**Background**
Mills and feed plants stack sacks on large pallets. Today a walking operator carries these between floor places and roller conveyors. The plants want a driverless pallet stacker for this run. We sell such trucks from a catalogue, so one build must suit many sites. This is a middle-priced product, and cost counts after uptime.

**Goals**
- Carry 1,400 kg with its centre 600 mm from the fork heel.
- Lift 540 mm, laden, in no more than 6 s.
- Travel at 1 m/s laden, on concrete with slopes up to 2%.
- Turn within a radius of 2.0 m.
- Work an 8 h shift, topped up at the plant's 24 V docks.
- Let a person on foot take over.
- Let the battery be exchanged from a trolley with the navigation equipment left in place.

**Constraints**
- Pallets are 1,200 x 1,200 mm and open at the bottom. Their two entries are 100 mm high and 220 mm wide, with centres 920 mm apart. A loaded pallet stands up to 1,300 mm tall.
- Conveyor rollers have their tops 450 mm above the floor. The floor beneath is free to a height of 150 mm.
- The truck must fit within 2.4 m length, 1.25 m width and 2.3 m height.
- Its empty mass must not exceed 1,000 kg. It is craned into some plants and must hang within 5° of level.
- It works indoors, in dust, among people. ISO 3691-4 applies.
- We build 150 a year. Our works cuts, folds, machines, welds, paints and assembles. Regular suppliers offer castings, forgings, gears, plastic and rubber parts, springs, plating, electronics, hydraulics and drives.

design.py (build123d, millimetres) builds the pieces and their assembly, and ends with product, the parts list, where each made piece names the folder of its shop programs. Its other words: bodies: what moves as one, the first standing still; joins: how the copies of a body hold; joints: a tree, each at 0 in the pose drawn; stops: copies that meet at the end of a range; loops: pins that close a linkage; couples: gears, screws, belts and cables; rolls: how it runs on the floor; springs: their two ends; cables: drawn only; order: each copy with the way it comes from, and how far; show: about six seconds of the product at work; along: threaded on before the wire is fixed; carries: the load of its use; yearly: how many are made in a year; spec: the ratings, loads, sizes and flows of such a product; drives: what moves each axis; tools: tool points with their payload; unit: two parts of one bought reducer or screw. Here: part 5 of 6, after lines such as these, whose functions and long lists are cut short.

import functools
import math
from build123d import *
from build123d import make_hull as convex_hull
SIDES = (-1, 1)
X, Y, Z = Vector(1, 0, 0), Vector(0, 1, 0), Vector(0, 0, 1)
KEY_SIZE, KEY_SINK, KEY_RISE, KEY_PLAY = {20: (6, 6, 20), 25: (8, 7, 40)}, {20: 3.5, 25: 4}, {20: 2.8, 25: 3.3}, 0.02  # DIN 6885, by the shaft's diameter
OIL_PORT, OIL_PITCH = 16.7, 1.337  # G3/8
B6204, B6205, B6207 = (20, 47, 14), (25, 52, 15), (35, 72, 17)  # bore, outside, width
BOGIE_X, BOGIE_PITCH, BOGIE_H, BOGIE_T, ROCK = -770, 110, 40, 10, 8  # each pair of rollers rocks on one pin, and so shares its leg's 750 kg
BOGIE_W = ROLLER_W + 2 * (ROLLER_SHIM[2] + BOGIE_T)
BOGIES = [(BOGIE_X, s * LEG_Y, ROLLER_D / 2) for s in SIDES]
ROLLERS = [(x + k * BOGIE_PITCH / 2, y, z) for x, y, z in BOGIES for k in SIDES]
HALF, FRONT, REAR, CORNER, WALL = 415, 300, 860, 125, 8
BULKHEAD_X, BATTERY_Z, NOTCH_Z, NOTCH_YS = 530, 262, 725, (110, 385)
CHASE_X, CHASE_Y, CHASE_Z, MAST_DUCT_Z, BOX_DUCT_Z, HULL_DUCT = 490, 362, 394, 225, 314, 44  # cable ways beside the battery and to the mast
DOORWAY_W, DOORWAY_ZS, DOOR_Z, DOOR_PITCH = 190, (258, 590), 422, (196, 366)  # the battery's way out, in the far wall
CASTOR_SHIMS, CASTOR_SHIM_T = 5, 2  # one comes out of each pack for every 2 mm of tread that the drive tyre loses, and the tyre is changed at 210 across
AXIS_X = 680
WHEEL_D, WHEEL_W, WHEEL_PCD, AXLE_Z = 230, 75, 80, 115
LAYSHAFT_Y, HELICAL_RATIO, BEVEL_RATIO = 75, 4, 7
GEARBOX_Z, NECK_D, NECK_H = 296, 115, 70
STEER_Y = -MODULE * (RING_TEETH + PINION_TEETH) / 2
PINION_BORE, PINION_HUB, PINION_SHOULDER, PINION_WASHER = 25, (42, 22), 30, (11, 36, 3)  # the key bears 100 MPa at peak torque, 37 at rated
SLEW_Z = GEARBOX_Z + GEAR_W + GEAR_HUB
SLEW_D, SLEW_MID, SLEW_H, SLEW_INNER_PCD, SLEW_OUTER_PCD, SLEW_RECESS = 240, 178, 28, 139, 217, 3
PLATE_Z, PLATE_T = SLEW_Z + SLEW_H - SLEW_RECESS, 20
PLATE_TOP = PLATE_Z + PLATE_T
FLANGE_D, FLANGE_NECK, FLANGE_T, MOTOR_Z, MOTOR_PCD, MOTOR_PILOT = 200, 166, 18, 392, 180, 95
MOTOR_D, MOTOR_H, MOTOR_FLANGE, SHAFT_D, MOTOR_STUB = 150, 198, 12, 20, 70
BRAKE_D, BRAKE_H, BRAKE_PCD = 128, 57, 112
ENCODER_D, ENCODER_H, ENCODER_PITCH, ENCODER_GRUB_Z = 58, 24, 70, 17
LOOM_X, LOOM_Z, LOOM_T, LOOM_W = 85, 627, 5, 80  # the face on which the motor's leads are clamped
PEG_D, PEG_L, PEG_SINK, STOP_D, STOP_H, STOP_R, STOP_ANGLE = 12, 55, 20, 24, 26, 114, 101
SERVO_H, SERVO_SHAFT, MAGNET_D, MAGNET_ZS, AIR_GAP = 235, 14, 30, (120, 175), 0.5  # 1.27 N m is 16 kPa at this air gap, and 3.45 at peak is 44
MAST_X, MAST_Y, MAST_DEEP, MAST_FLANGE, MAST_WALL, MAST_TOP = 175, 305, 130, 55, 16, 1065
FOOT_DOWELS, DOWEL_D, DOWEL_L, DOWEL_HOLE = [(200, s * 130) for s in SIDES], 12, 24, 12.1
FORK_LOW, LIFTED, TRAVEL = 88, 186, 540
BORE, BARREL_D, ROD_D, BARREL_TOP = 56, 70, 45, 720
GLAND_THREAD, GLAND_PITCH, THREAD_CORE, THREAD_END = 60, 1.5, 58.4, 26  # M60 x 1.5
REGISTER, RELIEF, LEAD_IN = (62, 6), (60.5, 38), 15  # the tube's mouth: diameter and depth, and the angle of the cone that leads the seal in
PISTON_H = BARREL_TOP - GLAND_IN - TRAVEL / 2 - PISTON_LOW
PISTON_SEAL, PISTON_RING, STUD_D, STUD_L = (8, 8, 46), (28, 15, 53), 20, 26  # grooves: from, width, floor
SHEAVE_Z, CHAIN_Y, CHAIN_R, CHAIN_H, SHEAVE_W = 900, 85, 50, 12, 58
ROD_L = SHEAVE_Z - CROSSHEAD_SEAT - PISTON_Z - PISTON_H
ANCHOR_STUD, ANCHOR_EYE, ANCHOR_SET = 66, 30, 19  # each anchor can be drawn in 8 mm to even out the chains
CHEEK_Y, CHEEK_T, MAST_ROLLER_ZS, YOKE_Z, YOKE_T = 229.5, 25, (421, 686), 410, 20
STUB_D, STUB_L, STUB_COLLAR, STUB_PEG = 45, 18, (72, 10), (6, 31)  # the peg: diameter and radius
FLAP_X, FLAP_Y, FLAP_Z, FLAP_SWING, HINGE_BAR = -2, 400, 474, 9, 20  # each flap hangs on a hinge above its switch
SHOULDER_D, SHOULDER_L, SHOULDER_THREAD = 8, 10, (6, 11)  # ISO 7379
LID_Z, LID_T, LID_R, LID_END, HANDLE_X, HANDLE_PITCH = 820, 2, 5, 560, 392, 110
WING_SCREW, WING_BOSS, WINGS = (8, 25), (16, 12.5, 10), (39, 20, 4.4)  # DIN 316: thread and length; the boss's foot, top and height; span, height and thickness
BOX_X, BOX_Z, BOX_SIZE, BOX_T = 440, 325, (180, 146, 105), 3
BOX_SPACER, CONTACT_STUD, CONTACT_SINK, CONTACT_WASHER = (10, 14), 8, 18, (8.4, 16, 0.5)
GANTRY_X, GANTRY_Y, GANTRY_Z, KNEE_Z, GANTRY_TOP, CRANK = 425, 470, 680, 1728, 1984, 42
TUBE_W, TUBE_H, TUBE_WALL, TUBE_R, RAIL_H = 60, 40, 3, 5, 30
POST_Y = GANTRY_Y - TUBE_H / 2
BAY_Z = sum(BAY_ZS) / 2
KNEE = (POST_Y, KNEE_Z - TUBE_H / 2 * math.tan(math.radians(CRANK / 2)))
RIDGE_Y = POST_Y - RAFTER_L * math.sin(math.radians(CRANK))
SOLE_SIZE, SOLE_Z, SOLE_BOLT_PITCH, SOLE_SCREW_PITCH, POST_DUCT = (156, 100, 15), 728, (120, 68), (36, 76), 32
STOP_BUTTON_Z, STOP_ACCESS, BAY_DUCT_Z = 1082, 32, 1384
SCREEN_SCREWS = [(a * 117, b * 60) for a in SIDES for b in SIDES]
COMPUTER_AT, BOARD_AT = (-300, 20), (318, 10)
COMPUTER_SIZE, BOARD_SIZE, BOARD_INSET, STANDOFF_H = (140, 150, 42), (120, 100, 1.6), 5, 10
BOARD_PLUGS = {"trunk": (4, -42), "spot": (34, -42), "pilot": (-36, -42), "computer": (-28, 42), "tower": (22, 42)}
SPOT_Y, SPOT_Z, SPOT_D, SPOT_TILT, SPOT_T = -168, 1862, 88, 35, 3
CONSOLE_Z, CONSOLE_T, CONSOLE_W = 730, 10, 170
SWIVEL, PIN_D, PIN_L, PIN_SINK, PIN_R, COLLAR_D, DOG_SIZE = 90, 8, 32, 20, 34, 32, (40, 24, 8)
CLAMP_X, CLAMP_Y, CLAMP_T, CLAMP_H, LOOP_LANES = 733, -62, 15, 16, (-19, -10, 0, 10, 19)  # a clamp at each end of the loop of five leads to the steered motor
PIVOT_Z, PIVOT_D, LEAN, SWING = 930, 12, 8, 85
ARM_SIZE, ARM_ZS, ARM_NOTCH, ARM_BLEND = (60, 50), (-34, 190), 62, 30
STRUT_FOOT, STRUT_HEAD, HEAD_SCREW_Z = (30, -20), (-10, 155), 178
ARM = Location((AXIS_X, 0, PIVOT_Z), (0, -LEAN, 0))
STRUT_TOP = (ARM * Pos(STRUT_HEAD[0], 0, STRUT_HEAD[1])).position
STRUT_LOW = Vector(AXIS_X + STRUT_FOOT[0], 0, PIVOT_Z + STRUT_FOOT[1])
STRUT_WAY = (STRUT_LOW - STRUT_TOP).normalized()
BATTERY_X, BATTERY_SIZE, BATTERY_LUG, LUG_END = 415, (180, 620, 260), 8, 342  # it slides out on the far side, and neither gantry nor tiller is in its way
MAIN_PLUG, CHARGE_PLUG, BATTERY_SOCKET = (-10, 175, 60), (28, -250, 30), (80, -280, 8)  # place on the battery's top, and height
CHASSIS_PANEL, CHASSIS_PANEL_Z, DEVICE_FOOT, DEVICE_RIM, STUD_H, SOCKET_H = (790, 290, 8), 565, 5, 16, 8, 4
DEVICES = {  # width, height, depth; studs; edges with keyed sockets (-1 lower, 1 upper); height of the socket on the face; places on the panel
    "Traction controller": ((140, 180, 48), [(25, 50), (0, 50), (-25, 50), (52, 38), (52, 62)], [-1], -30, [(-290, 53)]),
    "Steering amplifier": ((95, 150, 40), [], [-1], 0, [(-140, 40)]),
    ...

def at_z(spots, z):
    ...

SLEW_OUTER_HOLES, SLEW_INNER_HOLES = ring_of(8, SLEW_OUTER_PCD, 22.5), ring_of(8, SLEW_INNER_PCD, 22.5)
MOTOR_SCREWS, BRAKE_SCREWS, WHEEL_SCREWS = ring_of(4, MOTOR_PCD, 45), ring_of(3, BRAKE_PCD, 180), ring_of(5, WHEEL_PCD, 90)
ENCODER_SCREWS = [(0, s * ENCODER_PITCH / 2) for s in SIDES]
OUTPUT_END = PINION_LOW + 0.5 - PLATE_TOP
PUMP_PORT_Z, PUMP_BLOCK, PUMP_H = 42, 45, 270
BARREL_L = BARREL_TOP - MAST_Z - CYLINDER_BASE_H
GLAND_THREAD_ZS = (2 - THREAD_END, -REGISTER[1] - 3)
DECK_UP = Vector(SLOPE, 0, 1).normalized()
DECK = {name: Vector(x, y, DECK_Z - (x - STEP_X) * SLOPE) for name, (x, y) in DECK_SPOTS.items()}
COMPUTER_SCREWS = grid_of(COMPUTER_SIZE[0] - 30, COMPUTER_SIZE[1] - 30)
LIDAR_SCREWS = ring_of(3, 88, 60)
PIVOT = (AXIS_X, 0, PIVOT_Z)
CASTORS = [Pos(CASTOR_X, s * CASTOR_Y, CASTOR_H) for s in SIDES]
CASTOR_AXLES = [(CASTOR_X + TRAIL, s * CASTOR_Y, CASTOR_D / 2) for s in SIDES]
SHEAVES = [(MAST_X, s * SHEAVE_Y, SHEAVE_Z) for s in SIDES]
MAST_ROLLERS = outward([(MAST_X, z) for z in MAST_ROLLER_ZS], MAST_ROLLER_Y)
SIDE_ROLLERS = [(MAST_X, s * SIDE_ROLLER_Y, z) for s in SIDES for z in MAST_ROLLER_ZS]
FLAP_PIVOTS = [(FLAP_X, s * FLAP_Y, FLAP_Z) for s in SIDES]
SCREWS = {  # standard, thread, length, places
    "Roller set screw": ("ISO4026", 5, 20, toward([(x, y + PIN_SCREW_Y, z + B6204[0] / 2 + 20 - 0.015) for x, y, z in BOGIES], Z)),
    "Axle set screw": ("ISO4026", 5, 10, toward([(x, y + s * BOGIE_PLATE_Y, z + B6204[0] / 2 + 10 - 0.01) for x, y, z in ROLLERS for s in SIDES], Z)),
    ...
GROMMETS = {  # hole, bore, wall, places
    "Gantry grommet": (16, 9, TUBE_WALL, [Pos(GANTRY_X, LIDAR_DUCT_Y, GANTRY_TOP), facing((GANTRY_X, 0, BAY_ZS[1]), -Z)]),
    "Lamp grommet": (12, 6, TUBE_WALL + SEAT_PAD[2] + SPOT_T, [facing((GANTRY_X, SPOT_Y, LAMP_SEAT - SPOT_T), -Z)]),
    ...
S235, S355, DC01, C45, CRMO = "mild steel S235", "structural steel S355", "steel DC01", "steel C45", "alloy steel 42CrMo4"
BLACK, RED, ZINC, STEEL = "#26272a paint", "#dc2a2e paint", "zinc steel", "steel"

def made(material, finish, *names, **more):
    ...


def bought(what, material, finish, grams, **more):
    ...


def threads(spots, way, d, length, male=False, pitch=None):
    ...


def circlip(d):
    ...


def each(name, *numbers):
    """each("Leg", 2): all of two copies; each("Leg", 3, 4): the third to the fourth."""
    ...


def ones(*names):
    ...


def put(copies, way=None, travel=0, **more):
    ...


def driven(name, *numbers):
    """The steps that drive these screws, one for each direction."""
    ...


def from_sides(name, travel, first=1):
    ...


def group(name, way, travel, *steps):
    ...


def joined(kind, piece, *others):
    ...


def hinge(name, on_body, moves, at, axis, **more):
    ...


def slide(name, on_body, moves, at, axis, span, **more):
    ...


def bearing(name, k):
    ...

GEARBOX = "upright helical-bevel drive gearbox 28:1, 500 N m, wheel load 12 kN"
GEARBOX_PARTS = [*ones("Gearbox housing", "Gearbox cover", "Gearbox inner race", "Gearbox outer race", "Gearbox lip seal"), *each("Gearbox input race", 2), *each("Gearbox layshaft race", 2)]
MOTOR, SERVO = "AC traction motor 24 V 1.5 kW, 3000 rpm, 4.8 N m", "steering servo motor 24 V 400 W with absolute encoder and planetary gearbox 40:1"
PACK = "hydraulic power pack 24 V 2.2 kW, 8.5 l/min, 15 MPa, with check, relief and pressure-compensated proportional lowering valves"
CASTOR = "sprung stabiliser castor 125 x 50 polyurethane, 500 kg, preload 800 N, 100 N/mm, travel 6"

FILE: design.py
SLEWING, ENCODER = "sealed crossed roller slewing bearing 115 x 240 x 28, static 135 kN", "two-channel safety encoder 58 mm, hollow shaft 20, 1024 lines, 24 V"
ANGLE_SENSOR = "absolute single-turn encoder 58 mm, hollow shaft 20, two channels, CAN, 24 V"
COMBINED = "combined mast bearing 97.4 x 34 on a 45 stub, with adjustable side roller, 50 kN radial, 16 kN axial"
BRAKE, STRUT = "spring-applied brake 16 N m, 24 V 30 W, bore 20", "tiller return gas strut 250 N, travel 60, 185 between its eyes"
TILLER_HEAD, STOP_BUTTON = "tiller head with butterfly throttles, horn button, and two-channel raise, lower and belly buttons, 24 V, CAN", "emergency stop button 22 mm, short body, 40 mm head, twist release, 2 NC"
PANEL_THREAD = threads([(0, 0, 0)], -Z, 22, 16, True, 1.5)
SENSOR_THREAD = threads([(0, 0, -0.5)], -Z, 12, 31.5, True, 1)
HUB_THREAD = threads([(-SHAFT_D / 2, 0, ENCODER_GRUB_Z)], -X, 3, 4)
HEAD_BUTTONS = ("Raise button", "Lower button", "Horn button")
BRIGHT = ("Side panel screw", "Door screw", "Skirt screw", "Heel screw", "Switch screw", "Sole bolt", "Post screw", "Name plate screw", "Panel screw", "Pad screw", "Box screw", "Hood screw")

PIECES = {
    **made(S355, BLACK, "Leg", "Beam web", "Beam floor", "Beam cap", "Mast seat", "Upright", "Mast foot", "Mast shoe", "Mast collar", "Lift stop", "Mast tie", "Mast stay", "Cylinder base",
           "Carriage plate", "Carriage cheek", "Chain yoke", "Fork", "Fork rib", "Fork nose", "Heel gusset", "Heel bar", "Heel knee", "Drive plate", "Tiller hub"),
    **made(S355, BLACK, "Cylinder tube", threads=threads([(0, 0, BARREL_L - THREAD_END)], Z, GLAND_THREAD, THREAD_END - REGISTER[1], pitch=GLAND_PITCH)),
    **made(S355, ZINC, "Bogie plate"),
    **made(S235, BLACK, "Front wall", "Hull", "Bulkhead", "Battery floor", "Castor plate", "Bearer", "Bumper shelf", "Bumper rim", "Recess plate", "Scanner hood", "Backrest hoop", "Backrest rail", "Backrest bar", "Wire tab", "Pallet flap", "Flap boss", "Mounting pad", "Swivel dog",
           "Gantry post", "Gantry rafter", "Gantry ridge", "Lower rail", "Upper rail", "Panel strip", "Gantry sole", "Lidar seat", "Lamp bracket", "Tiller console", "Tiller ear", "Tiller stop bar", "Strut lug", "Tiller arm", "Pivot boss",
           "Tiller cam", "Flap hinge", "Cover keeper", "Post sleeve"),
    **made(S235, ZINC, "Home bracket", "Loom bracket", "Mast shim", "Cover post", "Outer sleeve", "Inner sleeve", "Box spacer", "Strut spacer"),
    **made(DC01, BLACK, "Side panel", "Charging box"),
    **made(DC01, RED, "Lid", "Slot shield", "Screen panel", "Back panel"),
    **made(C45, ZINC, "Motor flange", "Steering stop", "Tiller housing", "Tiller shaft", "Pivot pin"),
    **made(C45, "blackened steel", "Sheave"),
    **made(CRMO, "blackened steel", "Ring gear", "Pinion", "Roller pin", "Roller axle", "Crosshead"),

    **made("cast iron", "blackened steel", "Gland", threads=threads([(0, 0, GLAND_THREAD_ZS[0])], Z, GLAND_THREAD, GLAND_THREAD_ZS[1] - GLAND_THREAD_ZS[0], True, GLAND_PITCH)),
    **made("phosphor bronze", "bronze", "Friction ring"),
    **made(C45, STEEL, "Piston", threads=threads([(0, 0, PISTON_H + 5)], Z, STUD_D, STUD_L - 5, True)),
    **made(C45, "chrome", "Rod", threads=threads([(0, 0, 0)], Z, STUD_D, STUD_L + 5) + threads([(0, 0, ROD_L)], -Z, 16, 28)),
    **made("aluminium 5052-H32", "aluminium", "Controller panel", "Data plate"),
    **made("aluminium 5052-H32", "black anodised aluminium", "Levelling plate"),
    **made("stainless steel 304", "stainless steel", "Name plate"),
    **made("spring steel", STEEL, "Flap spring", "Levelling spring"),
    **made("ABS", "#dc2a2e plastic", "Rear cover", "Cover tongue"),
    **made("phenolic laminate", "#d9a089 plastic", "Contact pad"),
    **made("acetal (POM)", "black plastic", "Loop clamp"),
    **made("copper", "copper", "Charging contact"),
    **made("FR4", "green", "Signal board"),
    **made(C45, "blackened steel", "Stub washer"),
    **made(S235, BLACK, "Battery keeper"),
    **made(DC01, BLACK, "Battery door"),
    **made(DC01, ZINC, "Castor shim"),
    **made(S355, BLACK, "Lifting eye"),
    **{name: {"bought": f"{standard} M{d}x{length}", **({"finish": ZINC} if name in BRIGHT else {})} for name, (standard, d, length, _) in SCREWS.items()},
    "Contact screw": {"bought": f"ISO10642 M{CONTACT_STUD}x{SCREWS['Contact screw'][2]}", "material": "brass", "finish": "brass"},  # the cable's lug is clamped between its two nuts
    "Contact nut": {"bought": f"ISO4032 M{CONTACT_STUD}", "material": "brass", "finish": "brass"},
    **{name: {"bought": what} for name, what in (
        ("Anchor nut", "ISO4032 M12"), ("Contact washer", f"DIN137 M{CONTACT_STUD}"), ("Pad nut", "ISO7040 M5"), ("Lock nut", "ISO7040 M6"), ("Sole nut", "ISO7040 M12"), ("Levelling nut", "ISO4035 M6"),
        ("Standoff", f"STANDOFF M3x{STANDOFF_H}"), ("Roller bearing inner", "BEARING 6204"), ("Roller bearing outer", "BEARING 6204"), ("Tiller bearing inner", "BEARING 6205"), ("Tiller bearing outer", "BEARING 6205"))},
    "Stop peg": bought(f"hardened dowel pin ISO 8734 {PEG_D} x {PEG_L}", "hardened steel", STEEL, 49),
    "Mast dowel": bought(f"hardened dowel pin ISO 8734 {DOWEL_D} x {DOWEL_L}", "hardened steel", STEEL, 21),
    "Swivel stop": bought(f"hardened dowel pin ISO 8734 {PIN_D} x {PIN_L}", "hardened steel", STEEL, 11),
    "Sheave bearing inner": bought("ball bearing 6207-2RS 35 x 72 x 17, static 15.3 kN", "bearing steel", STEEL, 100),
    "Sheave bearing outer": bought("ball bearing 6207-2RS 35 x 72 x 17, static 15.3 kN", "bearing steel", STEEL, 190),
    "Mast roller inner": bought(COMBINED, "bearing steel", STEEL, 1160, threads=threads([(0, 0, -STUB_L)], Z, 16, STUB_L + 3)),
    "Mast roller outer": bought(COMBINED, "bearing steel", STEEL, 1040), "Side roller": bought(COMBINED, "bearing steel", STEEL, 180),
    "Cover bolt": bought("wing screw M{} x {}, DIN 316, zinc steel".format(*WING_SCREW), "malleable iron and steel 4.6", ZINC, 28.7, threads=threads([(0, 0, 0)], -Z, *WING_SCREW, True)),
    "Roller circlip": circlip(B6204[0]), "Sheave circlip": circlip(B6207[0]), "Tiller circlip": circlip(B6205[0]), "Pivot circlip": circlip(PIVOT_D),
    "Roller shim": bought("shim ring DIN 988 20 x 28 x 1", "steel", STEEL, 2.4),
    "Bogie bush": bought("flanged composite bush 20 x 23 x 11.5, flange 30", "steel and PTFE", "bronze", 12),
    "Load roller core": bought("polyurethane load roller 80 x 70 for 6204 bearings, 600 kg", "steel", STEEL, 820),
    "Load roller tyre": bought("polyurethane load roller 80 x 70 for 6204 bearings, 600 kg", "polyurethane", "#8a4a3a rubber", 165),
    "Castor top": bought(CASTOR, "steel", ZINC, 1350), "Castor fork": bought(CASTOR, "steel", ZINC, 1250),
    "Castor wheel": bought(CASTOR, "cast iron", "grey paint", 1570), "Castor tyre": bought(CASTOR, "polyurethane", "#8a4a3a rubber", 215),
    "Safety edge": bought("self-adhesive safety edge 30 x 31, 2 m, 8.2 kOhm", "rubber EPDM", "#77746f rubber", 1700),
    "Obstacle scanner": bought("safety laser scanner 270 degrees, 3 m, switched fields, with lead and M12 plug, 24 V 5 W", "aluminium", "black plastic", 700),
    "Gearbox housing": bought(GEARBOX, "cast iron", "dark grey paint", 17500, threads=threads(at_z(SLEW_INNER_HOLES, GEARBOX_Z), -Z, 8, 18)),
    "Gearbox cover": bought(GEARBOX, "cast iron", "dark grey paint", 1500),
    "Gearbox input shaft": bought(GEARBOX, "case-hardened steel", STEEL, 560),
    "Gearbox layshaft": bought(GEARBOX, "case-hardened steel", STEEL, 1800),
    "Gearbox wheel shaft": bought(GEARBOX, "case-hardened steel", STEEL, 3400, threads=threads(at_z(WHEEL_SCREWS, 10), Z, 12, 15)),
    "Gearbox input race": bought(GEARBOX, "bearing steel", STEEL, 80), "Gearbox layshaft race": bought(GEARBOX, "bearing steel", STEEL, 110),
    "Gearbox inner race": bought(GEARBOX, "bearing steel", STEEL, 280), "Gearbox outer race": bought(GEARBOX, "bearing steel", STEEL, 200),
    "Gearbox lip seal": bought(GEARBOX, "rubber NBR", "black rubber", 25),
    "Drive wheel centre": bought("polyurethane drive wheel 230 x 75, five holes, 1200 kg", "cast iron", "grey paint", 4600),
    "Drive wheel tyre": bought("polyurethane drive wheel 230 x 75, five holes, 1200 kg", "polyurethane", "#8a4a3a rubber", 1180),
    "Slewing ring inner": bought(SLEWING, "bearing steel", STEEL, 2800),
    "Slewing ring outer": bought(SLEWING, "bearing steel", STEEL, 4000, threads=threads(at_z(SLEW_OUTER_HOLES, SLEW_H), -Z, 8, SLEW_H)),
    "Traction motor stator": bought(MOTOR, "aluminium, iron and copper", "aluminium", 12000, threads=threads(at_z(BRAKE_SCREWS, MOTOR_H), -Z, 6, 16)),
    "Traction motor rotor": bought(MOTOR, "steel", STEEL, 6000),
    "Key": bought("parallel key DIN 6885 A {} x {} x {}".format(*KEY_SIZE[SHAFT_D]), "steel C45", STEEL, 5),
    "Pinion key": bought("parallel key DIN 6885 A {} x {} x {}".format(*KEY_SIZE[PINION_BORE]), "steel C45", STEEL, 17),
    "Brake body": bought(BRAKE, "steel", ZINC, 3200, threads=threads(at_z(ENCODER_SCREWS, BRAKE_H), -Z, 4, 10)),
    "Brake disc": bought(BRAKE, "steel hub with linings", "dark grey paint", 255),
    "Encoder case": bought(ENCODER, "aluminium", "black plastic", 130), "Encoder hub": bought(ENCODER, "stainless steel", STEEL, 60, threads=HUB_THREAD),
    "Tiller angle sensor": bought(ANGLE_SENSOR, "aluminium", "black plastic", 130), "Tiller angle sensor hub": bought(ANGLE_SENSOR, "stainless steel", STEEL, 60, threads=HUB_THREAD),
    "Tiller zone sensor": bought("two-channel inductive safety sensor 16 x 8 x 15, flush 8 mm face at its side, range 2 mm, 24 V", "PBT", "yellow plastic", 6),
    "Wave washer": bought("wave spring washer for bearing 6205, 51.6 x 43.5 x 0.6, 100 N", "spring steel", "blackened spring steel", 2.9, flexible=True),
    "Steering motor": bought(SERVO, "aluminium, iron and copper", "black paint", 3740),
    "Steering motor rotor": bought(SERVO, "steel", STEEL, 460),
    "Steering motor shaft": bought(SERVO, "steel", STEEL, 750, threads=threads([(0, 0, OUTPUT_END)], Z, 10, 22)),
    "Pinion washer": bought("shaft end washer 11 x 36 x 3", "steel", ZINC, 22),
    "Home sensor": bought("inductive proximity sensor M12 x 1, 4 mm, 24 V", "brass", "nickel", 25, threads=SENSOR_THREAD),
    "Fork tip sensor": bought("photoelectric sensor M12 x 1 with test input, 300 mm, 24 V", "brass", "nickel", 25, threads=SENSOR_THREAD),
    "Pump block": bought(PACK, "aluminium", "aluminium", 3800), "Pump motor": bought(PACK, "iron and copper", "black paint", 9500), "Pump tank": bought(PACK, "HDPE", "white plastic", 1500),
    "Traction controller": bought("AC traction controller 24 V 250 A, CAN, safe torque off, with precharge and brake output", "aluminium", "black plastic", 1700),
    "Steering amplifier": bought("servo amplifier 24 V 50 A peak, CAN, safe torque off", "aluminium", "dark grey paint", 650),
    "Converter": bought("isolated DC converter 24 V to 24 V 15 A, fused", "aluminium", "aluminium", 480),
    "Main contactor": bought("DC contactor 400 A with mirror contact, 24 V coil", "PBT", "black plastic", 750),
    "Contactor": bought("DC contactor 200 A, 24 V coil", "PBT", "black plastic", 480),
    "Terminal strip": bought("plug-in terminal strip, 112 poles, with control fuses", "PA6", "grey plastic", 560),
    "Fuse block": bought("fuse holder with 325 A strip fuse", "PBT", "white plastic", 160),
    "Pump fuse": bought("fuse holder with 175 A strip fuse", "PBT", "white plastic", 160),
    "Charging fuse": bought("fuse holder with 125 A strip fuse", "PBT", "white plastic", 160),
    "Steering fuse": bought("fuse holder with 50 A strip fuse", "PBT", "white plastic", 60),
    "Control fuse": bought("fuse holder with 20 A fuse, 80 V DC", "PBT", "white plastic", 90),
    "Minus post": bought("insulated terminal post 400 A", "PBT", "black plastic", 90),
    "Safety controller": bought("two-channel safety controller with speed monitor, 24 inputs, 8 outputs 2 A, CAN, 24 V 6 W", "PC", "yellow plastic", 450),
    "Input and output module": bought("CAN module with 12 inputs and 4 current-controlled PWM valve outputs 2.5 A, 24 V", "PBT", "black plastic", 260),
    "Battery": bought("lithium iron phosphate battery 24 V 180 Ah, 450 A peak, in steel case, with protection, thermistors, CAN, 350 A plug and 175 A charging plug", "steel", "dark grey paint", 62000),
    "Drag chain end": bought("end link of a 16 mm snap-open drag chain, radius 50", "PA6", "black plastic", 15),
    "Height encoder": bought("draw-wire encoder 1 m, absolute, CAN, 24 V", "aluminium", "#262c4a paint", 750),
    "Cylinder washer": bought("hardened heavy washer 13 x 40 x 5", "steel", "blackened steel", 44),
    "Wiper": bought("rod wiper 45 x 53 x 4, 7 high", "rubber NBR", "black rubber", 4),
    "Piston seal": bought("piston seal 56 x 46 x 6.5, polyurethane u-cup, 400 bar", "polyurethane rubber", "blue rubber", 6),
    "Guide ring": bought("split piston guide ring 56 x 53 x 14.8", "PTFE", "brown plastic", 8, flexible=True),
    "Burst valve": bought("hose-burst valve G3/8, 350 bar", "steel", ZINC, 130, threads=threads([(0, 0, 0)], -Z, OIL_PORT, 11, True, OIL_PITCH)),
    "Breather": bought("sintered breather plug M8", "brass", "brass", 5, threads=threads([(0, 0, 0)], -Z, 8, 5, True)),
    "Chain anchor": bought("anchor bolt M12 with pin for leaf chain LH0846", "alloy steel", "blackened steel", 150, threads=threads([(0, 0, 0)], -Z, 12, ANCHOR_STUD, True)),
    "Flap guide screw": bought("shoulder screw 8 x 10, M6, ISO 7379, 12.9", "alloy steel", "blackened steel", 11, threads=threads([(0, 0, -2.6)], -Z, SHOULDER_THREAD[0], SHOULDER_THREAD[1] - 2.6, True)),
    "Pallet switch": bought("inductive pallet switch 40 x 40 x 120, 15 mm, 24 V", "PBT", "black plastic", 230),
    "Sensor junction": bought("sensor junction box, 5 x M12, 24 V", "PBT", "black plastic", 120),
    "Key switch": bought("key switch 22 mm, 2 positions, 24 V 3 A", "zinc", "black plastic", 60, threads=PANEL_THREAD),
    "Switch key": bought("key switch 22 mm, 2 positions, 24 V 3 A", "brass", "black plastic", 8),
    "Start button": bought("lit start and reset button 22 mm, 24 V 3 A", "PA6", "#58c08a plastic", 45, threads=PANEL_THREAD),
    "Horn": bought("panel buzzer 22 mm, 24 V 1 W", "PA6", "black plastic", 25, threads=PANEL_THREAD),
    "Button nut": bought("panel nut M22 x 1.5", "PA6", "grey plastic", 4, threads=threads([(0, 0, 0)], Z, 22, 6, pitch=1.5)),
    "Lid handle": bought("bow handle 110 mm, M5", "stainless steel", "chrome", 90, threads=threads([(0, s * HANDLE_PITCH / 2, 0) for s in SIDES], Z, 5, 12)),
    "Touchscreen": bought("touchscreen 9 inch, Ethernet, 24 V 8 W", "PC-ABS", "grey plastic", 850, threads=threads(at_z(SCREEN_SCREWS, 0), Z, 3, 5)),
    "Touchscreen glass": bought("touchscreen 9 inch, Ethernet, 24 V 8 W", "glass", "#aebfcc plastic", 90),
    "Touchscreen seal": bought("touchscreen 9 inch, Ethernet, 24 V 8 W", "foam", "black rubber", 1),
    "Mode selector": bought("lockable rotary selector 22 mm, manual or automatic, two channels, 24 V 3 A", "PA6", "black plastic", 80, threads=PANEL_THREAD),
    "Pilot lamp": bought("pilot lamp 12 mm, 24 V LED 0.4 W", "PC", "#e8623c plastic", 8, threads=threads([(0, 0, 0)], -Z, 12, 16, True, 1)),
    **dict.fromkeys(("Pilot lamp nut", "Sensor nut"), bought("panel nut M12 x 1", "brass", "nickel", 2, threads=threads([(0, 0, 0)], Z, 12, 3, pitch=1))),
    "Computer": bought("fanless navigation computer with radio, CAN and four Ethernet ports, 24 V 25 W", "aluminium", "black anodised aluminium", 1100, threads=threads(at_z(COMPUTER_SCREWS, 0), Z, 4, 9)),
    "Stop button plate": bought("yellow backing plate 60 mm for a 22 mm stop button", "PVC", "yellow plastic", 3),
    "Stop button body": bought(STOP_BUTTON, "PA6", "yellow plastic", 35, threads=PANEL_THREAD), "Stop button head": bought(STOP_BUTTON, "PA6", "red plastic", 14),
    **{name: bought(f"rubber grommet for a {hole} mm hole, {hole} x {bore}, {wall} mm wall", "rubber EPDM", "black rubber", round((hole * hole - bore * bore) * (wall + 6) / 900 + 0.5, 1)) for name, (hole, bore, wall, _) in GROMMETS.items()},
    "Hole plug": bought("snap-in hole plug 32 mm", "LDPE", "black plastic", 3, flexible=True),
    "Lidar": bought("navigation lidar, 16 lines, 360 degrees, 24 V 8 W", "aluminium", "#1c2630 paint", 700, threads=threads(at_z(LIDAR_SCREWS, 0), Z, 4, 9)),
    "Lidar window": bought("navigation lidar, 16 lines, 360 degrees, 24 V 8 W", "PC", "#12597a plastic", 130),
    "Spot lamp": bought("blue warning spot lamp, LED 24 V 10 W", "aluminium", "black paint", 380, threads=[t for s in SIDES for t in threads([(0, s * SPOT_D / 2, 0)], -s * Y, 6, 14)]),
    "Spot lamp lens": bought("blue warning spot lamp, LED 24 V 10 W", "PC", "#4a3cff plastic", 60),
    "Signal tower base": bought("signal tower 54 mm, three tiers, LED 24 V 4 W", "ABS", "white plastic", 90),
    "Signal tower lenses": bought("signal tower 54 mm, three tiers, LED 24 V 4 W", "PC", "#ff4a78 plastic", 210),
    "Aerial": bought("self-adhesive puck aerial 2.4 and 5 GHz", "ABS", "black plastic", 35),
    "Pivot bush": bought("flanged sintered bush 12 x 18 x 12, flange 24 x 3", "sintered bronze", "bronze", 16),
    "Gas spring tube": bought(STRUT, "steel", "black paint", 55), "Gas spring rod": bought(STRUT, "steel", "chrome", 26),
    "Tiller head": bought(TILLER_HEAD, "PA6-GF30", "#3a3a3c plastic", 1500, threads=threads([(TUBE_WALL - ARM_SIZE[0] / 2, s * 11, HEAD_SCREW_Z - ARM_ZS[1]) for s in SIDES], X, 6, 16)),
    "Belly button": bought(TILLER_HEAD, "PA6", "#a02848 plastic", 120), "Throttle": bought(TILLER_HEAD, "PA6", "yellow plastic", 15),
    **dict.fromkeys(HEAD_BUTTONS, bought(TILLER_HEAD, "PA6", "grey plastic", 4)),
}

BODIES = {
    "frame": ones("Hull"),
    "steering unit": [*GEARBOX_PARTS, *ones("Ring gear", "Slewing ring inner", "Motor flange", "Stop peg", "Traction motor stator", "Brake body", "Loom bracket", "Encoder case"), "Loop clamp-2",
                      *each("Inner ring screw"), *each("Motor screw"), *each("Brake screw"), *each("Encoder screw", 2), *each("Clamp screw", 3, 4)],
    "drive wheel": [*ones("Gearbox wheel shaft", "Drive wheel centre", "Drive wheel tyre"), *each("Wheel screw")],
    "layshaft": ones("Gearbox layshaft"),
    "motor rotor": [*ones("Traction motor rotor", "Gearbox input shaft", "Brake disc", "Encoder hub", "Encoder set screw"), *each("Key", 2)],
    "pinion": ones("Steering motor shaft", "Pinion", "Pinion key", "Pinion washer", "Pinion screw"),
    "steering rotor": ones("Steering motor rotor"),
    "carriage": [*ones("Carriage plate", "Chain yoke", "Backrest hoop", "Backrest rail", "Wire tab", "Sensor junction"), *each("Carriage cheek", 2), *each("Mast roller inner", 4), *each("Stub washer", 4), *each("Stub screw"),
                 *each("Heel gusset", 2), *each("Heel screw"), *each("Heel bar", 2), *each("Heel knee", 2), *each("Sensor nut", 2, 3), "Drag chain end-2", "Lead grommet-2", *each("Drag chain screw", 3, 4),
                 *each("Fork", 2), *each("Fork rib", 4), *each("Fork nose", 2), *each("Fork tip sensor", 2), *each("Backrest bar", 5), *each("Pallet switch", 2), *each("Switch screw"),
                 *each("Junction screw"), *each("Chain anchor", 3, 4), *each("Anchor nut", 3, 4), *each("Anchor nut", 7, 8), *each("Anchor nut", 11, 12), *each("Flap hinge", 2), *each("Flap guide screw", 4), *each("Flap spring", 2)],
    "ram": [*ones("Piston", "Piston seal", "Guide ring", "Rod", "Crosshead", "Crosshead screw"), *each("Sheave bearing inner", 4), *each("Sheave circlip", 2)],
    "tiller turret": [*ones("Tiller shaft", "Swivel dog", "Inner sleeve", "Tiller circlip", "Tiller hub", "Hub set screw", "Tiller stop bar", "Pivot pin", "Strut foot screw", "Tiller angle sensor hub", "Tiller zone sensor"),
                      "Lock nut-1", "Encoder set screw-2", *each("Tiller bearing inner", 2), *each("Zone sensor screw"),
                      *each("Tiller ear", 2), *each("Strut lug", 2), *each("Pivot circlip", 2), *each("Pivot set screw")],
    "tiller": [*ones("Tiller arm", "Pivot boss", "Tiller cam", "Strut head screw", "Tiller head", "Belly button", *HEAD_BUTTONS), "Lock nut-2", *each("Pivot bush", 2), *each("Strut spacer", 2), *each("Throttle", 2), *each("Head screw")],
    "gas spring": ones("Gas spring tube"),
    "gas spring rod": ones("Gas spring rod"),
    **{f"bogie {k}": [copy for name, n in (("Bogie plate", 2), ("Bogie bush", 2), ("Roller axle", 2), ("Roller shim", 4), ("Roller bearing inner", 4), ("Axle set screw", 4)) for copy in each(name, n * k - n + 1, n * k)] for k in (1, 2)},
    **{f"load roller {k}": [f"Load roller core-{k}", f"Load roller tyre-{k}", *each("Roller bearing outer", 2 * k - 1, 2 * k)] for k in range(1, 5)},
    **{f"mast roller {k}": [f"Mast roller outer-{k}"] for k in range(1, 5)},
    **{f"side roller {k}": [f"Side roller-{k}"] for k in range(1, 5)},
    **{f"sheave {k}": [f"Sheave-{k}", *each("Sheave bearing outer", 2 * k - 1, 2 * k)] for k in (1, 2)},
    **{f"castor {k}": [f"Castor fork-{k}"] for k in (1, 2)},
    **{f"castor wheel {k}": [f"Castor wheel-{k}", f"Castor tyre-{k}"] for k in (1, 2)},
    **{f"flap {k}": [f"Pallet flap-{k}", f"Flap boss-{k}"] for k in (1, 2)},
}

# Welds are MAG fillets and corner seams. The heels of forks and ribs are bevelled, welded right through, and their toes ground: 155 MPa there at rated load; the bevels are not drawn
# Screws without a lock nut, the gland and the piston's stud take thread-locking compound, which is not listed as a join
JOINS = [
    *[join for web in each("Beam web", 2) for join in joined("weld", web, *each("Leg", 2), "Beam floor-1", "Beam cap-1")],
    *joined("weld", "Front wall-1", "Beam cap-1", "Beam web-2", "Mast seat-1", "Battery floor-1", "Hull-1"),
    *joined("weld", "Battery floor-1", *each("Battery keeper", 2)),
    *joined("weld", "Bulkhead-1", "Battery floor-1", "Hull-1", *each("Castor plate", 2), *each("Bearer", 2)),
    *joined("weld", "Hull-1", *each("Castor plate", 2), "Bumper shelf-1", "Recess plate-1", *each("Cover keeper", 4)),
    *joined("press", "Beam cap-1", *each("Mast dowel", 2)), *[[f"Bogie plate-{k}", f"Bogie bush-{k}", "press"] for k in range(1, 5)],
    *[[f"Bearer-{k}", f"Castor plate-{k}", "weld"] for k in (1, 2)],
    ["Bumper shelf-1", "Bumper rim-1", "weld"], ["Bumper rim-1", "Safety edge-1", "glue"],
    *[[f"Load roller core-{(k + 1) // 2}", f"Roller bearing outer-{k}", "press"] for k in range(1, 9)],
    ["Motor flange-1", "Stop peg-1", "press"],
    *[join for k in (1, 2) for join in joined("weld", f"Upright-{k}", *ones("Mast foot", "Mast collar", "Mast tie", "Mast stay"), f"Mast shoe-{k}")],
    *joined("weld", "Mast foot-1", *each("Mast shoe", 2)), ["Mast tie-1", "Mast stay-1", "weld"], ["Upright-1", "Data plate-1", "glue"],
    *joined("weld", "Mast collar-1", *each("Lifting eye", 2)),  # all round, with the front seam dressed flush; their fillets, and the collar's above and below, are 6
    ["Cylinder tube-1", "Cylinder base-1", "weld"],
    *[[f"Sheave-{(k + 1) // 2}", f"Sheave bearing outer-{k}", "press"] for k in range(1, 5)],
    *joined("weld", "Carriage plate-1", *each("Carriage cheek", 2), *each("Fork", 2), *each("Fork rib", 4), *each("Heel gusset", 2), *each("Heel bar", 2), *each("Heel knee", 2), *each("Flap hinge", 2),
            *ones("Chain yoke", "Backrest hoop", "Backrest rail")),
    *joined("weld", "Chain yoke-1", *each("Carriage cheek", 2)),
    *[join for k in (1, 2) for join in joined("weld", f"Heel bar-{k}", f"Carriage cheek-{k}", f"Heel gusset-{k}", f"Heel knee-{k}")],
    *[join for k in (1, 2) for join in joined("weld", f"Fork-{k}", f"Fork nose-{k}", "Backrest hoop-1", *each("Fork rib", 2 * k - 1, 2 * k))],
    *joined("weld", "Backrest hoop-1", *each("Backrest bar", 5), *each("Heel gusset", 2), "Wire tab-1", "Backrest rail-1"), *joined("weld", "Backrest rail-1", *each("Backrest bar", 5)),
    *[[f"Pallet flap-{k}", f"Flap boss-{k}", "weld"] for k in (1, 2)],
    *joined("glue", "Rear cover-1", *each("Cover tongue", 4)), *[[f"Charging contact-{(k + 1) // 2}", f"Contact screw-{k}", "solder"] for k in range(1, 5)],
    *[join for k in (1, 2) for join in joined("weld", f"Gantry post-{k}", f"Gantry rafter-{k}", "Lower rail-1", "Upper rail-1", f"Panel strip-{k}", f"Panel strip-{k + 2}", *each("Post sleeve", 4 * k - 3, 4 * k))],
    *joined("weld", "Gantry ridge-1", *each("Gantry rafter", 2), "Lidar seat-1", "Mounting pad-2"), ["Upper rail-1", "Mounting pad-1", "weld"],
    *joined("press", "Back panel-1", *each("Standoff", 4)), ["Upper rail-1", "Aerial-1", "glue"],
    *[[f"Gantry post-{k}", f"Hole plug-{k}", "snap"] for k in (1, 2)],
    *joined("weld", "Tiller hub-1", "Swivel dog-1", *each("Tiller ear", 2), *each("Strut lug", 2)), *joined("weld", "Tiller stop bar-1", *each("Tiller ear", 2)),
    *joined("press", "Tiller housing-1", *each("Swivel stop", 2)),
    *[[f"Roller pin-{(k + 1) // 2}", f"Roller circlip-{k}", "snap"] for k in range(1, 5)], *joined("snap", "Pivot pin-1", *each("Pivot circlip", 2)),
    *joined("weld", "Tiller arm-1", "Pivot boss-1", "Tiller cam-1"), *joined("press", "Pivot boss-1", *each("Pivot bush", 2)),
]

ARM_UP = Plane(ARM).z_dir

JOINTS = [
    hinge("steering", "frame", "steering unit", (AXIS_X, 0, SLEW_Z), Z, range=[-90, 90]),
    hinge("traction", "steering unit", "drive wheel", (AXIS_X, 0, AXLE_Z), Y),
    hinge("layshaft", "steering unit", "layshaft", (AXIS_X, LAYSHAFT_Y, 220), Z),
    hinge("motor rotor", "steering unit", "motor rotor", (AXIS_X, 0, MOTOR_Z), Z),
    hinge("pinion", "frame", "pinion", (AXIS_X, STEER_Y, PLATE_Z), Z),
    hinge("steering rotor", "frame", "steering rotor", (AXIS_X, STEER_Y, PLATE_TOP + MAGNET_ZS[0]), Z),
    slide("lift", "frame", "carriage", (MAST_X, 0, MAST_ROLLER_ZS[0]), Z, [-LIFTED, TRAVEL - LIFTED]),
    slide("ram", "frame", "ram", (MAST_X, 0, BARREL_TOP), Z, [-LIFTED / 2, (TRAVEL - LIFTED) / 2]),
    hinge("tiller swivel", "frame", "tiller turret", (AXIS_X, 0, CONSOLE_Z), Z, range=[-SWIVEL, SWIVEL], holds_by=["Friction ring-1", "Tiller hub-1"]),
    hinge("tiller", "tiller turret", "tiller", PIVOT, Y, range=[0, SWING], holds_by="hand"),  # let go, the gas strut raises it to its stop
    hinge("gas spring", "tiller", "gas spring", STRUT_TOP, Y),
    slide("gas spring rod", "gas spring", "gas spring rod", STRUT_LOW, STRUT_WAY, [-57, 2]),
    *[hinge(f"bogie {k}", "frame", f"bogie {k}", spot, Y, range=[-ROCK, ROCK], holds_by="load") for k, spot in enumerate(BOGIES, 1)],  # an uneven floor rocks them
    *[hinge(f"load roller {k}", f"bogie {(k + 1) // 2}", f"load roller {k}", spot, Y) for k, spot in enumerate(ROLLERS, 1)],
    *[hinge(f"mast roller {k}", "carriage", f"mast roller {k}", place.position, Y) for k, place in enumerate(MAST_ROLLERS, 1)],
    *[hinge(f"side roller {k}", "carriage", f"side roller {k}", spot, X) for k, spot in enumerate(SIDE_ROLLERS, 1)],
    *[hinge(f"sheave {k}", "ram", f"sheave {k}", spot, Y) for k, spot in enumerate(SHEAVES, 1)],
    *[hinge(f"castor {k}", "frame", f"castor {k}", place.position, Z) for k, place in enumerate(CASTORS, 1)],
    *[hinge(f"castor wheel {k}", f"castor {k}", f"castor wheel {k}", spot, Y) for k, spot in enumerate(CASTOR_AXLES, 1)],
    *[hinge(f"flap {k}", "carriage", f"flap {k}", spot, -Y, range=[0, FLAP_SWING]) for k, spot in enumerate(FLAP_PIVOTS, 1)],
]


def bogie_steps(k):
    """One side plate takes the axles, the rollers and the other plate; the bogie then drops into its leg's window."""
    pair = (2 * k - 1, 2 * k)
    plates = [group(f"bogie plate {n}", Y, 15, put(f"Bogie plate-{n}"), put(f"Bogie bush-{n}", s * Y, 15)) for n, s in zip(pair, SIDES)]
    rollers = [step for n in pair for step in group(
        f"load roller {n}", Y, BOGIE_W, put([f"Load roller core-{n}", f"Load roller tyre-{n}"]), put(bearing("Roller bearing", 2 * n - 1), -Y, 20), put(bearing("Roller bearing", 2 * n), Y, 20))]
    return [*group(f"bogie {k}", Z, 90, plates[0][0], put(f"@bogie plate {pair[0]}"), put(each("Roller axle", *pair), Y, 15), put([f"Roller shim-{2 * n - 1}" for n in pair], Y, BOGIE_W), *rollers,
                   put([f"Roller shim-{2 * n}" for n in pair], Y, 15), *plates[1], *driven("Axle set screw", 4 * k - 3, 4 * k)),
            put(f"Roller pin-{k}", -Y, 135), *from_sides("Roller circlip", 8, pair[0])]


ORDER = [
    # chassis weldment
    put(each("Beam web", 2)), put("Beam floor-1", -Z, 40), put(each("Leg", 2), -Z, 80), put("Beam cap-1", Z, 120),
    put("Front wall-1", X, 40), put("Mast seat-1", -X, 60), put("Battery floor-1", X, 60), put(each("Battery keeper", 2), Z, 30), put("Bulkhead-1", X, 40),
    put(each("Castor plate", 2), X, 60), put(each("Bearer", 2), Z, 200), put("Hull-1", X, 600), put("Bumper shelf-1", X, 700), put("Bumper rim-1", -Z, 40), put("Recess plate-1", -X, 30),
    put(each("Cover keeper", 2), Y, 20), put(each("Cover keeper", 3, 4), -Y, 20), put(each("Mast dowel", 2), Z, 30),
    put(each("Wall grommet", 2), -X, 15), put("Wall grommet-3", Z, 15), put(each("Chassis grommet", 4), -X, 15),
    put(each("Chassis grommet", 5, 6), Y, 15), put("Chassis grommet-7", -Y, 15), put("Scanner grommet-1", X, 15),
    # passive wheels
    *bogie_steps(1), *bogie_steps(2), put(each("Roller set screw"), Z, 30),
    *[put(each("Castor shim", 2 * k + 1, 2 * k + 2), -Z, 170) for k in range(CASTOR_SHIMS)],
    *[put([f"Castor {part}-{k}" for part in ("top", "fork", "wheel", "tyre")], -Z, 170) for k in (1, 2)], *driven("Castor screw"),
    # drive and steering unit
    *group("drive unit", Z, 800,
           put([*GEARBOX_PARTS, *ones("Gearbox input shaft", "Gearbox layshaft", "Gearbox wheel shaft")]),
           put(ones("Drive wheel centre", "Drive wheel tyre"), -Y, 80), *driven("Wheel screw"),
           put("Ring gear-1", Z, 80), put(bearing("Slewing ring", 1), Z, 60), put("Drive plate-1", Z, 40), *driven("Outer ring screw"),
           *group("motor flange", Z, 60, put("Motor flange-1"), put("Stop peg-1", Y, 25)), *driven("Inner ring screw"),
           *group("traction motor", Z, 90, put(ones("Traction motor stator", "Traction motor rotor")), put(each("Key", 2), X, 10)), *driven("Motor screw"),
           put(ones("Brake body", "Brake disc"), Z, 90), put("Loom bracket-1", Z, 50), *driven("Brake screw"), put("Loop clamp-2", X, 20), *driven("Clamp screw", 3, 4),
           put(ones("Encoder case", "Encoder hub"), Z, 30), *driven("Encoder screw", 2), *driven("Encoder set screw", 1),
           put(ones("Steering motor", "Steering motor rotor", "Steering motor shaft"), Z, 90), *driven("Reducer screw"), put("Pinion key-1", Y, 6),
           put("Pinion-1", -Z, 50), put("Pinion washer-1", -Z, 10), *driven("Pinion screw"),
           put(each("Steering stop", 2), Z, 30), *driven("Stop screw"), put("Home bracket-1", Z, 40), *driven("Bracket screw"), put("Home sensor-1", Y, 25), put("Sensor nut-1", Y, 30)),
    put(each("Cover post", 2), Z, 40), *driven("Drive plate bolt"),
    *group("controller panel", Z, 380, put("Controller panel-1"), put([copy for name, (*_, places) in DEVICES.items() for copy in each(name, len(places))], X, 30), *driven("Device screw")),
    *driven("Controller panel screw"), put(ones("Pump block", "Pump motor", "Pump tank"), Z, 300), *driven("Pump screw"),
    *group("tiller bearing", Z, 120,
           put("Tiller housing-1"), put(each("Swivel stop", 2), Z, 25), put(bearing("Tiller bearing", 2), -Z, 75), put(ones("Outer sleeve", "Inner sleeve"), -Z, 60), put(bearing("Tiller bearing", 1), -Z, 20),
           put("Tiller shaft-1", Z, 110), put("Tiller circlip-1", -Z, 40), put("Wave washer-1", Z, 70), put("Wave washer-2", Z, 70), put("Friction ring-1", Z, 70),
           put("Tiller console-1", -Z, 100), *driven("Housing screw"), put(ones("Tiller angle sensor", "Tiller angle sensor hub"), -Z, 30), *driven("Encoder screw", 3, 4), *driven("Encoder set screw", 2, 2),
           put("Loop clamp-1", -Z, 20), *driven("Clamp screw", 2)),
    *driven("Console bolt"), put("Slot shield-1", Z, 80), *driven("Shield screw"),
    # mast, cylinder and carriage
    {"group": "mast", "steps": [
           put("Mast foot-1"), put(each("Upright", 2), Z, 40), *from_sides("Mast shoe", 30), put("Mast stay-1", X, 150), put("Mast tie-1", X, 40), put("Mast collar-1", X, 80), put(each("Lifting eye", 2), Z, 30),
           *group("cylinder", Z, 560,
                  put("Cylinder tube-1"), put("Cylinder base-1", -Z, 20),
                  *group("piston", Z, 420, put("Piston-1"), put("Piston seal-1", -Z, 20), put("Guide ring-1", -Z, 50), put("Rod-1", Z, 35)),
                  *group("gland", Z, 230, put("Gland-1"), put("Wiper-1", Z, 15)), put("Breather-1", X, 20)),
           put("Cylinder washer-1", -Z, 10), *driven("Cylinder foot screw"), put("Burst valve-1", X, 20),
           put(each("Anchor nut", 9, 10), Z, 20), put(each("Chain anchor", 2), Z, 75), put(each("Anchor nut", 2), -Z, 30), put(each("Anchor nut", 5, 6), -Z, 20),
           put("Lead grommet-1", -Z, 25), put("Drag chain end-1", Z, 20), *driven("Drag chain screw", 2)]},
    put("@mast", path=[[0, 0, 25], [-300, 0, 0]]),
    put(each("Mast foot bolt"), -Z, 170), *from_sides("Mast shim", 50),
    *driven("Mast tie bolt"), put("Data plate-1", -Y, 10), put("Height encoder-1", -Y, 20), *driven("Height encoder screw"),
    *group("carriage", Z, 900,
           put("Carriage plate-1"), put(["Chain yoke-1", *each("Heel gusset", 2), *each("Heel knee", 2)], X, 30), *from_sides("Carriage cheek", 30), put(each("Heel bar", 2), X, 60), put(each("Flap hinge", 2), -X, 20),
           *[step for k in (1, 2) for step in group(f"fork {k}", -X, 40, put(f"Fork-{k}"), put(each("Fork rib", 2 * k - 1, 2 * k), -Z, 50), put(f"Fork nose-{k}", -X, 20))],
           put("Backrest rail-1", Z, 20), put(each("Backrest bar", 5), Z, 20), put("Backrest hoop-1", Z, 560), put("Wire tab-1", X, 20),
           *[put([*bearing("Mast roller", k), f"Side roller-{k}"], SIDES[k > 2] * Y, 35) for k in range(1, 5)], put(each("Stub washer", 2), Y, 10), put(each("Stub washer", 3, 4), -Y, 10), *driven("Stub screw"), *driven("Heel screw"),
           put(each("Fork tip sensor", 2), X, 20), put(each("Sensor nut", 2, 3), X, 35), put("Lead grommet-2", -Z, 25), put("Drag chain end-2", Z, 20), *driven("Drag chain screw", 3, 4),
           put(each("Pallet switch", 2), X, 50), *driven("Switch screw"), put("Sensor junction-1", X, 20), *driven("Junction screw"),
           put(each("Flap spring", 2), -X, 30), *[step for k in (1, 2) for step in (
               *group(f"flap {k}", -X, 30, put(f"Pallet flap-{k}"), put(f"Flap boss-{k}", X, 30)), *from_sides("Flap guide screw", 25, 2 * k - 1))],
           put(each("Anchor nut", 11, 12), Z, 20), put(each("Chain anchor", 3, 4), Z, 75), put(each("Anchor nut", 3, 4), -Z, 30), put(each("Anchor nut", 7, 8), -Z, 20)),
    *group("crosshead", Z, 60, put("Crosshead-1"), *[step for k, s in enumerate(SIDES, 1) for step in group(
        f"sheave {k}", s * Y, 70, put(f"Sheave-{k}"), put(bearing("Sheave bearing", 2 * k - 1), -Y, 20), put(bearing("Sheave bearing", 2 * k), Y, 20))], *from_sides("Sheave circlip", 10)),
    *driven("Crosshead screw"), put(each("Lift stop", 2), -Z, 20), *driven("Lift stop screw"),
    # charging contact and bumper
    *group("charging box", -Y, 40, put("Contact pad-1"),
           *[step for k in (1, 2) for step in group(f"contact {k}", -Y, 40, put(f"Charging contact-{k}"), *driven("Contact screw", 2 * k - 1, 2 * k))],
           put(each("Contact nut", 4), Y, 25), put(each("Contact washer", 4), Y, 20), put(each("Contact nut", 5, 8), Y, 20), put("Charging box-1", Y, 30), *driven("Pad screw"), put(each("Pad nut", 4), Y, 15),
           put(each("Box spacer", 2), Y, 110)), *driven("Box screw"),
    put("Obstacle scanner-1", X, 100), *driven("Scanner screw"), put("Scanner hood-1", X, 90), *driven("Hood screw"), put("Safety edge-1", -Z, 35), *driven("Skirt screw"),

    # gantry
    *group("gantry", Z, 300,
           put(ones("Lower rail", "Upper rail")), *from_sides("Gantry post", 30), put(each("Panel strip", 2), -X, 20), put(each("Panel strip", 3, 4), X, 20), put(each("Gantry rafter", 2), X, 70), put("Gantry ridge-1", Z, 60), put(["Lidar seat-1", "Mounting pad-1"], Z, 20),
           put("Mounting pad-2", -Z, 20), put(each("Post sleeve", 4), Y, 40), put(each("Post sleeve", 5, 8), -Y, 40), put(each("Post grommet", 2), Y, 10), put(each("Post grommet", 3, 4), -Y, 10),
           *[put(f"Gantry sole-{k}", -s * Y, 20) for k, s in enumerate(SIDES, 1)], *driven("Post screw"),
           *from_sides("Stop button plate", 10), *[step for k, s in enumerate(SIDES, 1) for step in (
               put([f"Stop button body-{k}", f"Stop button head-{k}"], s * Y, 35), put(f"Button nut-{k + 3}", -s * Y, 45), put(f"Hole plug-{k}", -s * Y, 10))],
           put("Lamp bracket-1", -Z, 20), *driven("Lamp bracket screw"), put(["Lamp grommet-1", "Gantry grommet-2"], -Z, 18), put("Gantry grommet-1", Z, 10),
           put(ones("Spot lamp", "Spot lamp lens"), -Z, 80), *driven("Lamp screw"),
           put(ones("Signal tower base", "Signal tower lenses"), X, 70), *driven("Tower screw"), put("Aerial-1", Z, 40),
           put(each("Levelling spring", 3), Z, 30), put(each("Levelling nut", 3), Z, 20),
           *group("lidar", Z, 40, put("Levelling plate-1"), put(ones("Lidar", "Lidar window"), Z, 20), *driven("Lidar screw")), *driven("Levelling screw"),
           *group("back panel", -X, 60, put("Back panel-1"), put(each("Standoff", 4), -X, 15), put(ones("Computer", "Signal board"), X, 20), *driven("Computer screw"), *driven("Board screw")),
           *group("screen panel", X, 50, put("Screen panel-1"), put(ones("Touchscreen", "Touchscreen seal", "Touchscreen glass"), X, 40), *driven("Screen screw"), put(["Mode selector-1", *each("Pilot lamp", 3)], X, 40),
                  put(["Button nut-6", *each("Pilot lamp nut", 3)], -X, 40)),
           *driven("Panel screw")),
    *driven("Sole bolt"), put(each("Sole nut", 4), Y, 28), put(each("Sole nut", 5, 8), -Y, 28),
    # tiller
    *group("tiller", Z, 70,
           put("Tiller hub-1"), put("Swivel dog-1", X, 20), put(each("Strut lug", 2), Z, 20), put(each("Tiller ear", 2), Z, 20), put("Tiller stop bar-1", Z, 40), put("Tiller zone sensor-1", Z, 70), *driven("Zone sensor screw"),
           *group("tiller arm", ARM_UP, 100, put("Tiller arm-1"), put("Tiller cam-1", -ARM_UP, 70), put("Pivot boss-1", -Y, 55), *from_sides("Pivot bush", 15)), put("Pivot pin-1", -Y, 95), *from_sides("Pivot circlip", 8), put(each("Pivot set screw"), X, 18),
           put(ones("Gas spring tube", "Gas spring rod"), -STRUT_WAY, 230), put("Lock nut-1", X, 25), *driven("Strut foot screw"), put(each("Strut spacer", 2), ARM_UP, 50), *driven("Strut head screw"), put("Lock nut-2", Y, 15),
           put([*ones("Tiller head", "Belly button", *HEAD_BUTTONS), *each("Throttle", 2)], ARM_UP, 30), *driven("Head screw")),
    *driven("Hub set screw"),
    # battery: it slides in from a trolley on the far side. To change it, the lid comes off for its three plugs, then the door and two screws
    put("Battery-1", Y, 800), *driven("Battery screw"),
    # covers
    {"group": "lid", "steps": [put("Lid-1"), put("Lid handle-1", Z, 20), *driven("Handle screw")]}, put("@lid", path=[[0, 0, 330], [-500, 0, 0]]),
    *driven("Lid screw"), put("Side panel-1", -Y, 20), *driven("Side panel screw"), put("Battery door-1", Y, 20), *driven("Door screw"),
    *group("rear cover", X, 330, put("Rear cover-1"), put(each("Cover tongue", 2), Y, 20), put(each("Cover tongue", 3, 4), -Y, 20),
           put(ones("Key switch", "Switch key"), DECK_UP, 50), put(ones("Start button", "Horn"), DECK_UP, 50), put(each("Button nut", 3), -DECK_UP, 50)),
    put("Name plate-1", X, 20), *driven("Name plate screw"), *from_sides("Cover bolt", WING_SCREW[1] + 2),
]

# Supply rails
#   battery 24 V, 180 Ah -> 350 A plug -> 325 A fuse -> 400 A main contactor -> traction controller (250 A peak); 70 mm2, back by the minus post; 16 mm2 phases
#     from the main contactor also: 175 A fuse -> pump contactor -> pump motor (150 A), 35 mm2; 50 A fuse -> steering amplifier (50 A peak), 6 mm2
#     the traction controller holds itself to 110 A while the pump runs, so that the sum with the control rail stays under 320 A
#   charging contacts, 24 V 100 A -> charging contactor (open until the truck has docked) -> 125 A fuse -> charging plug; 35 mm2
#   control rail 24 V, 15 A: 325 A fuse -> 50 mm link of 35 mm2 -> 20 A fuse -> 4 mm2 -> isolated converter, which the key switch turns on -> terminal strip ->
#     all sensors, coils and the two small controllers, and by the trunk the signal board, which feeds computer, touchscreen, lidar and lamps
#   precharge: the key also feeds the traction controller's key input, which charges both drives' capacitors before the main contactor may close
# Drivers and inputs
#   traction motor, its brake and its encoder: traction controller, by the loop behind the steering unit
#   steering servo with its absolute encoder: steering amplifier
#   input and output module: reads both pallet switches and the home sensor, sets the lowering valve's current, and switches the charging contactor and the horn
#   pump motor: pump contactor; the lift rises at the pump's one speed, and the valve trims it down to the height encoder's set point
#   CAN bus: computer, signal board, both drives, both small controllers, battery management, height encoder, tiller head and tiller angle sensor
#   tiller head: its throttles go to the traction controller, and its raise, lower and horn buttons to the input and output module, past the computer
#   the carriage's four sensors reach the terminal strip by the junction and the lead in the drag chain
# Safety controller
#   inputs, straight or by the terminal strip: both stop buttons, mode selector, start button, safety edge, scanner, belly, raise and lower buttons, tiller zone sensor,
#     fork tip sensors, the traction encoder's second channel (speed and direction), steering angle, and the main contactor's mirror contact
#   outputs: safe torque off of both drives, the brake's feed, main and pump contactors, the lowering valve's feed, and the scanner's choice of field
#   stop button or safety edge: torque off and contactors open, each enough by itself; the brake closes, the valve shuts, and only the start button resets it
#   automatic: the scanner, or a fork tip while the forks lead, gives a braked stop and then torque off, and the truck goes on when the way is clear; forks first it is held to 0.3 m/s
#     docking: over the last 300 mm to a taught pallet place the fork tips are muted, the speed is monitored at 0.1 m/s and the horn sounds;
#     the encoder counts that way, and the mute ends with it or when the truck backs away; the tips see at most 250 mm past a pallet that is home
#   manual: the speed is monitored at 0.3 m/s both ways, from which it stops in 95 mm, its response included; faster gives torque off and the brake
#     toward the driver the scanner stays on, with a field that ends 200 mm past the safety edge; only the fork tips are muted
#     it drives only with the tiller in its zone, which must first have been seen off, and the belly button sends it away from the driver
#     pump contactor and lowering valve are fed only while the raise or the lower button is held
# Signal board: pilot lamps, tower and spot lamp


def route(d, body, *corners, radius=None):
    """Stations along straight runs between corners, with bends of over three diameters' radius."""
    spots = [Vector(c) for c in corners]
    ways = [(b - a).normalized() for a, b in zip(spots, spots[1:])]
    stations = [(spots[0], ways[0])]
    for spot, m, n in zip(spots[1:], ways, ways[1:]):
        half, r = math.radians(m.get_angle(n)) / 2, radius or 3.1 * d
        stations += [(spot - m * r * math.tan(half), m), (spot + (n - m).normalized() * r * (1 / math.cos(half) - 1), (m + n).normalized()), (spot + n * r * math.tan(half), n)]
    stations.append((spots[-1], ways[-1]))
    kept = [s for s, following in zip(stations, stations[1:]) if (following[0] - s[0]).length > 1.5] + stations[-1:]
    return [[body, [round(v, 1) for v in spot], [round(v, 3) for v in way]] for spot, way in kept]


def cable(d, finish, *runs):
    """Each run is a body and its corners; between two runs the cable is free."""
    return {"d": d, "finish": finish, "through": [station for run in runs for station in route(d, *run)]}


def fixed(d, finish, *corners):
    return cable(d, finish, ("frame", *corners))


def over_the_top(d, finish, y, z, up, down):
    """From the corners up on the mast, in a half turn about height z that rises with the ram, to the corners down on the carriage."""
    rear, front, top = MAST_X + CHAIN_R, MAST_X - CHAIN_R, z + CHAIN_R
    turn = route(d, "ram", (rear, y, z), (rear, y, top), (front, y, top), (front, y, z), radius=CHAIN_R)
    return {"d": d, "finish": finish, "through": route(d, "frame", *up) + turn + route(d, "carriage", *down)}


def to_steered(d, finish, lane, start, *end):
    """From the corners start through the clamp under the console, then in a free bow of 280 mm, of which full lock takes 180, to the steering unit's clamp."""
    x, y, rise = CLAMP_X + LOOP_LANES[lane], -LOOP_LANES[lane], (d - 0.5) / 2
    top, face = CONSOLE_Z - CONSOLE_T - rise, AXIS_X + LOOM_X + rise
    stations = route(d, "frame", *start, (*start[-1][:2], top), (x, start[-1][1], top), (x, y, top), (BOW_X, y, top), (BOW_X, y, BOW_Z), (face, y, BOW_Z), (face, y, BOW_END), *end)
    apex = next(k for k, (_, spot, _) in enumerate(stations) if spot[0] == BOW_X)
    return {"d": d, "finish": finish, "through": stations[:apex] + [["steering unit", *station[1:]] for station in stations[apex + 1:]]}


def stud(name, k, copy=0):
    """Where a lug lies on the k-th stud of a device."""
    (_, _, depth), studs, _, _, places = DEVICES[name]
    return PANEL_FACE + depth + STUD_H + 3, places[copy][0] + studs[k][0], CHASSIS_PANEL_Z + places[copy][1] + studs[k][1]


def socket(name, edge, y, x=None, copy=0):
    """A socket at y in the lower (-1) or upper (1) edge of a device, or on its face (0)."""
    (_, height, depth), _, _, front, places = DEVICES[name]
    z = CHASSIS_PANEL_Z + places[copy][1]
    return (x or EDGE_X, y, z + edge * (height / 2 - DEVICE_RIM + SOCKET_H)) if edge else (PANEL_FACE + depth + STUD_H, y, z + front)


def leaving(name, edge, y, to, x=None, copy=0):
    """Straight out of a socket: from the face as far as x = to, from an edge as far as z = to."""
    spot = socket(name, edge, y, x, copy)
    return spot, (*spot[:2], to) if edge else (to, *spot[1:])


def from_strip(k, lane=None):
    """Out of the k-th socket on the face of the terminal strip."""
    return leaving("Terminal strip", 0, SOCKET_Y + k * SOCKET_STEP, lane or STRIP_LANE)


def to_post(start, y, x):
    """From the corners start through the bulkhead at -y, up the near chase at x and through the gantry's sole into the post."""
    u, _, z = start[-1]
    return *start, (u, -y, z), (CHASE_X, -y, z), (x, -RISER_Y, z), (x, -RISER_Y, SOLE_Z), (x, -POST_Y, SOLE_Z)


def over_the_door(start, y, x, z):
    """The same on the far side: up behind the battery's doorway, and across above it at height z."""
    u, _, w = start[-1]
    return *start, (u, y, w), (JAMB_X, y, w), (JAMB_X, y, z), (x, RISER_Y, z), (x, RISER_Y, SOLE_Z), (x, POST_Y, SOLE_Z)


def up_post(x, aside):
    """Up the right post, past its stop button, to the bay's cable hole."""
    return (x, POST_Y, 850), (GANTRY_X + aside, POST_Y, 1000), (GANTRY_X + aside, POST_Y, 1150), (x, POST_Y, 1300), (x, POST_Y, BAY_DUCT_Z - 4)


def down_gantry(s, x):
    """From the ridge down a rafter and a post, to the bay's cable hole."""
    return (x, s * RIDGE_Y, RIDGE_Z), (x, s * POST_Y, KNEE[1]), (x, s * POST_Y, BAY_DUCT_Z + 7)


def to_board(plug, z, aside=0):
    """Along the screen bay at height z, then straight into one of the signal board's plugs."""
    u, v = BOARD_PLUGS[plug]
    return (BAY_X, BOARD_AT[0] + u + aside, z), (BAY_X, BOARD_AT[0] + u + aside, BAY_Z + BOARD_AT[1] + v)


PLUS, MINUS, PHASE, SIGNAL, DATA, SAFE = "red rubber", "black rubber", "orange rubber", "grey rubber", "green rubber", "yellow rubber"
PANEL_FACE, BATTERY_TOP = BULKHEAD_X + CHASSIS_PANEL[2], BATTERY_Z + BATTERY_SIZE[2]
EDGE_X, STUD_X, STRIP_LANE, SOCKET_Y, SOCKET_STEP = 556, 597, 615, 112, 12
BOW_X, BOW_Z, BOW_END, OVER_Z, RISER_Y = 843, 662, 598, 755, 385
JAMB_X, LINTEL_Z, FEED_Y = 514, DOORWAY_ZS[1] + 24, 127.5
LOOP_X, RIDGE_Z, BAY_X = 825, GANTRY_TOP - TUBE_H / 2, 412
TAILS = [spot - 45 * DECK_UP for spot in DECK.values()]
PUMP_STUD_Z, CONTACT_Y = PLATE_TOP + PUMP_H + 10, -HALF - BOX_SIZE[2] + 22
HUB_LEAD = [(ARM * Pos(*spot)).position for spot in ((-20, 0, -8), (-20, 0, 30), (-20, 14, 60), (-20, 14, ARM_ZS[1] - 22))]


def from_battery(y):
    x, _, rise = MAIN_PLUG
    return (BATTERY_X + x, y, BATTERY_TOP + rise), (BATTERY_X + x, y, OVER_Z), (STUD_X, y, OVER_Z)
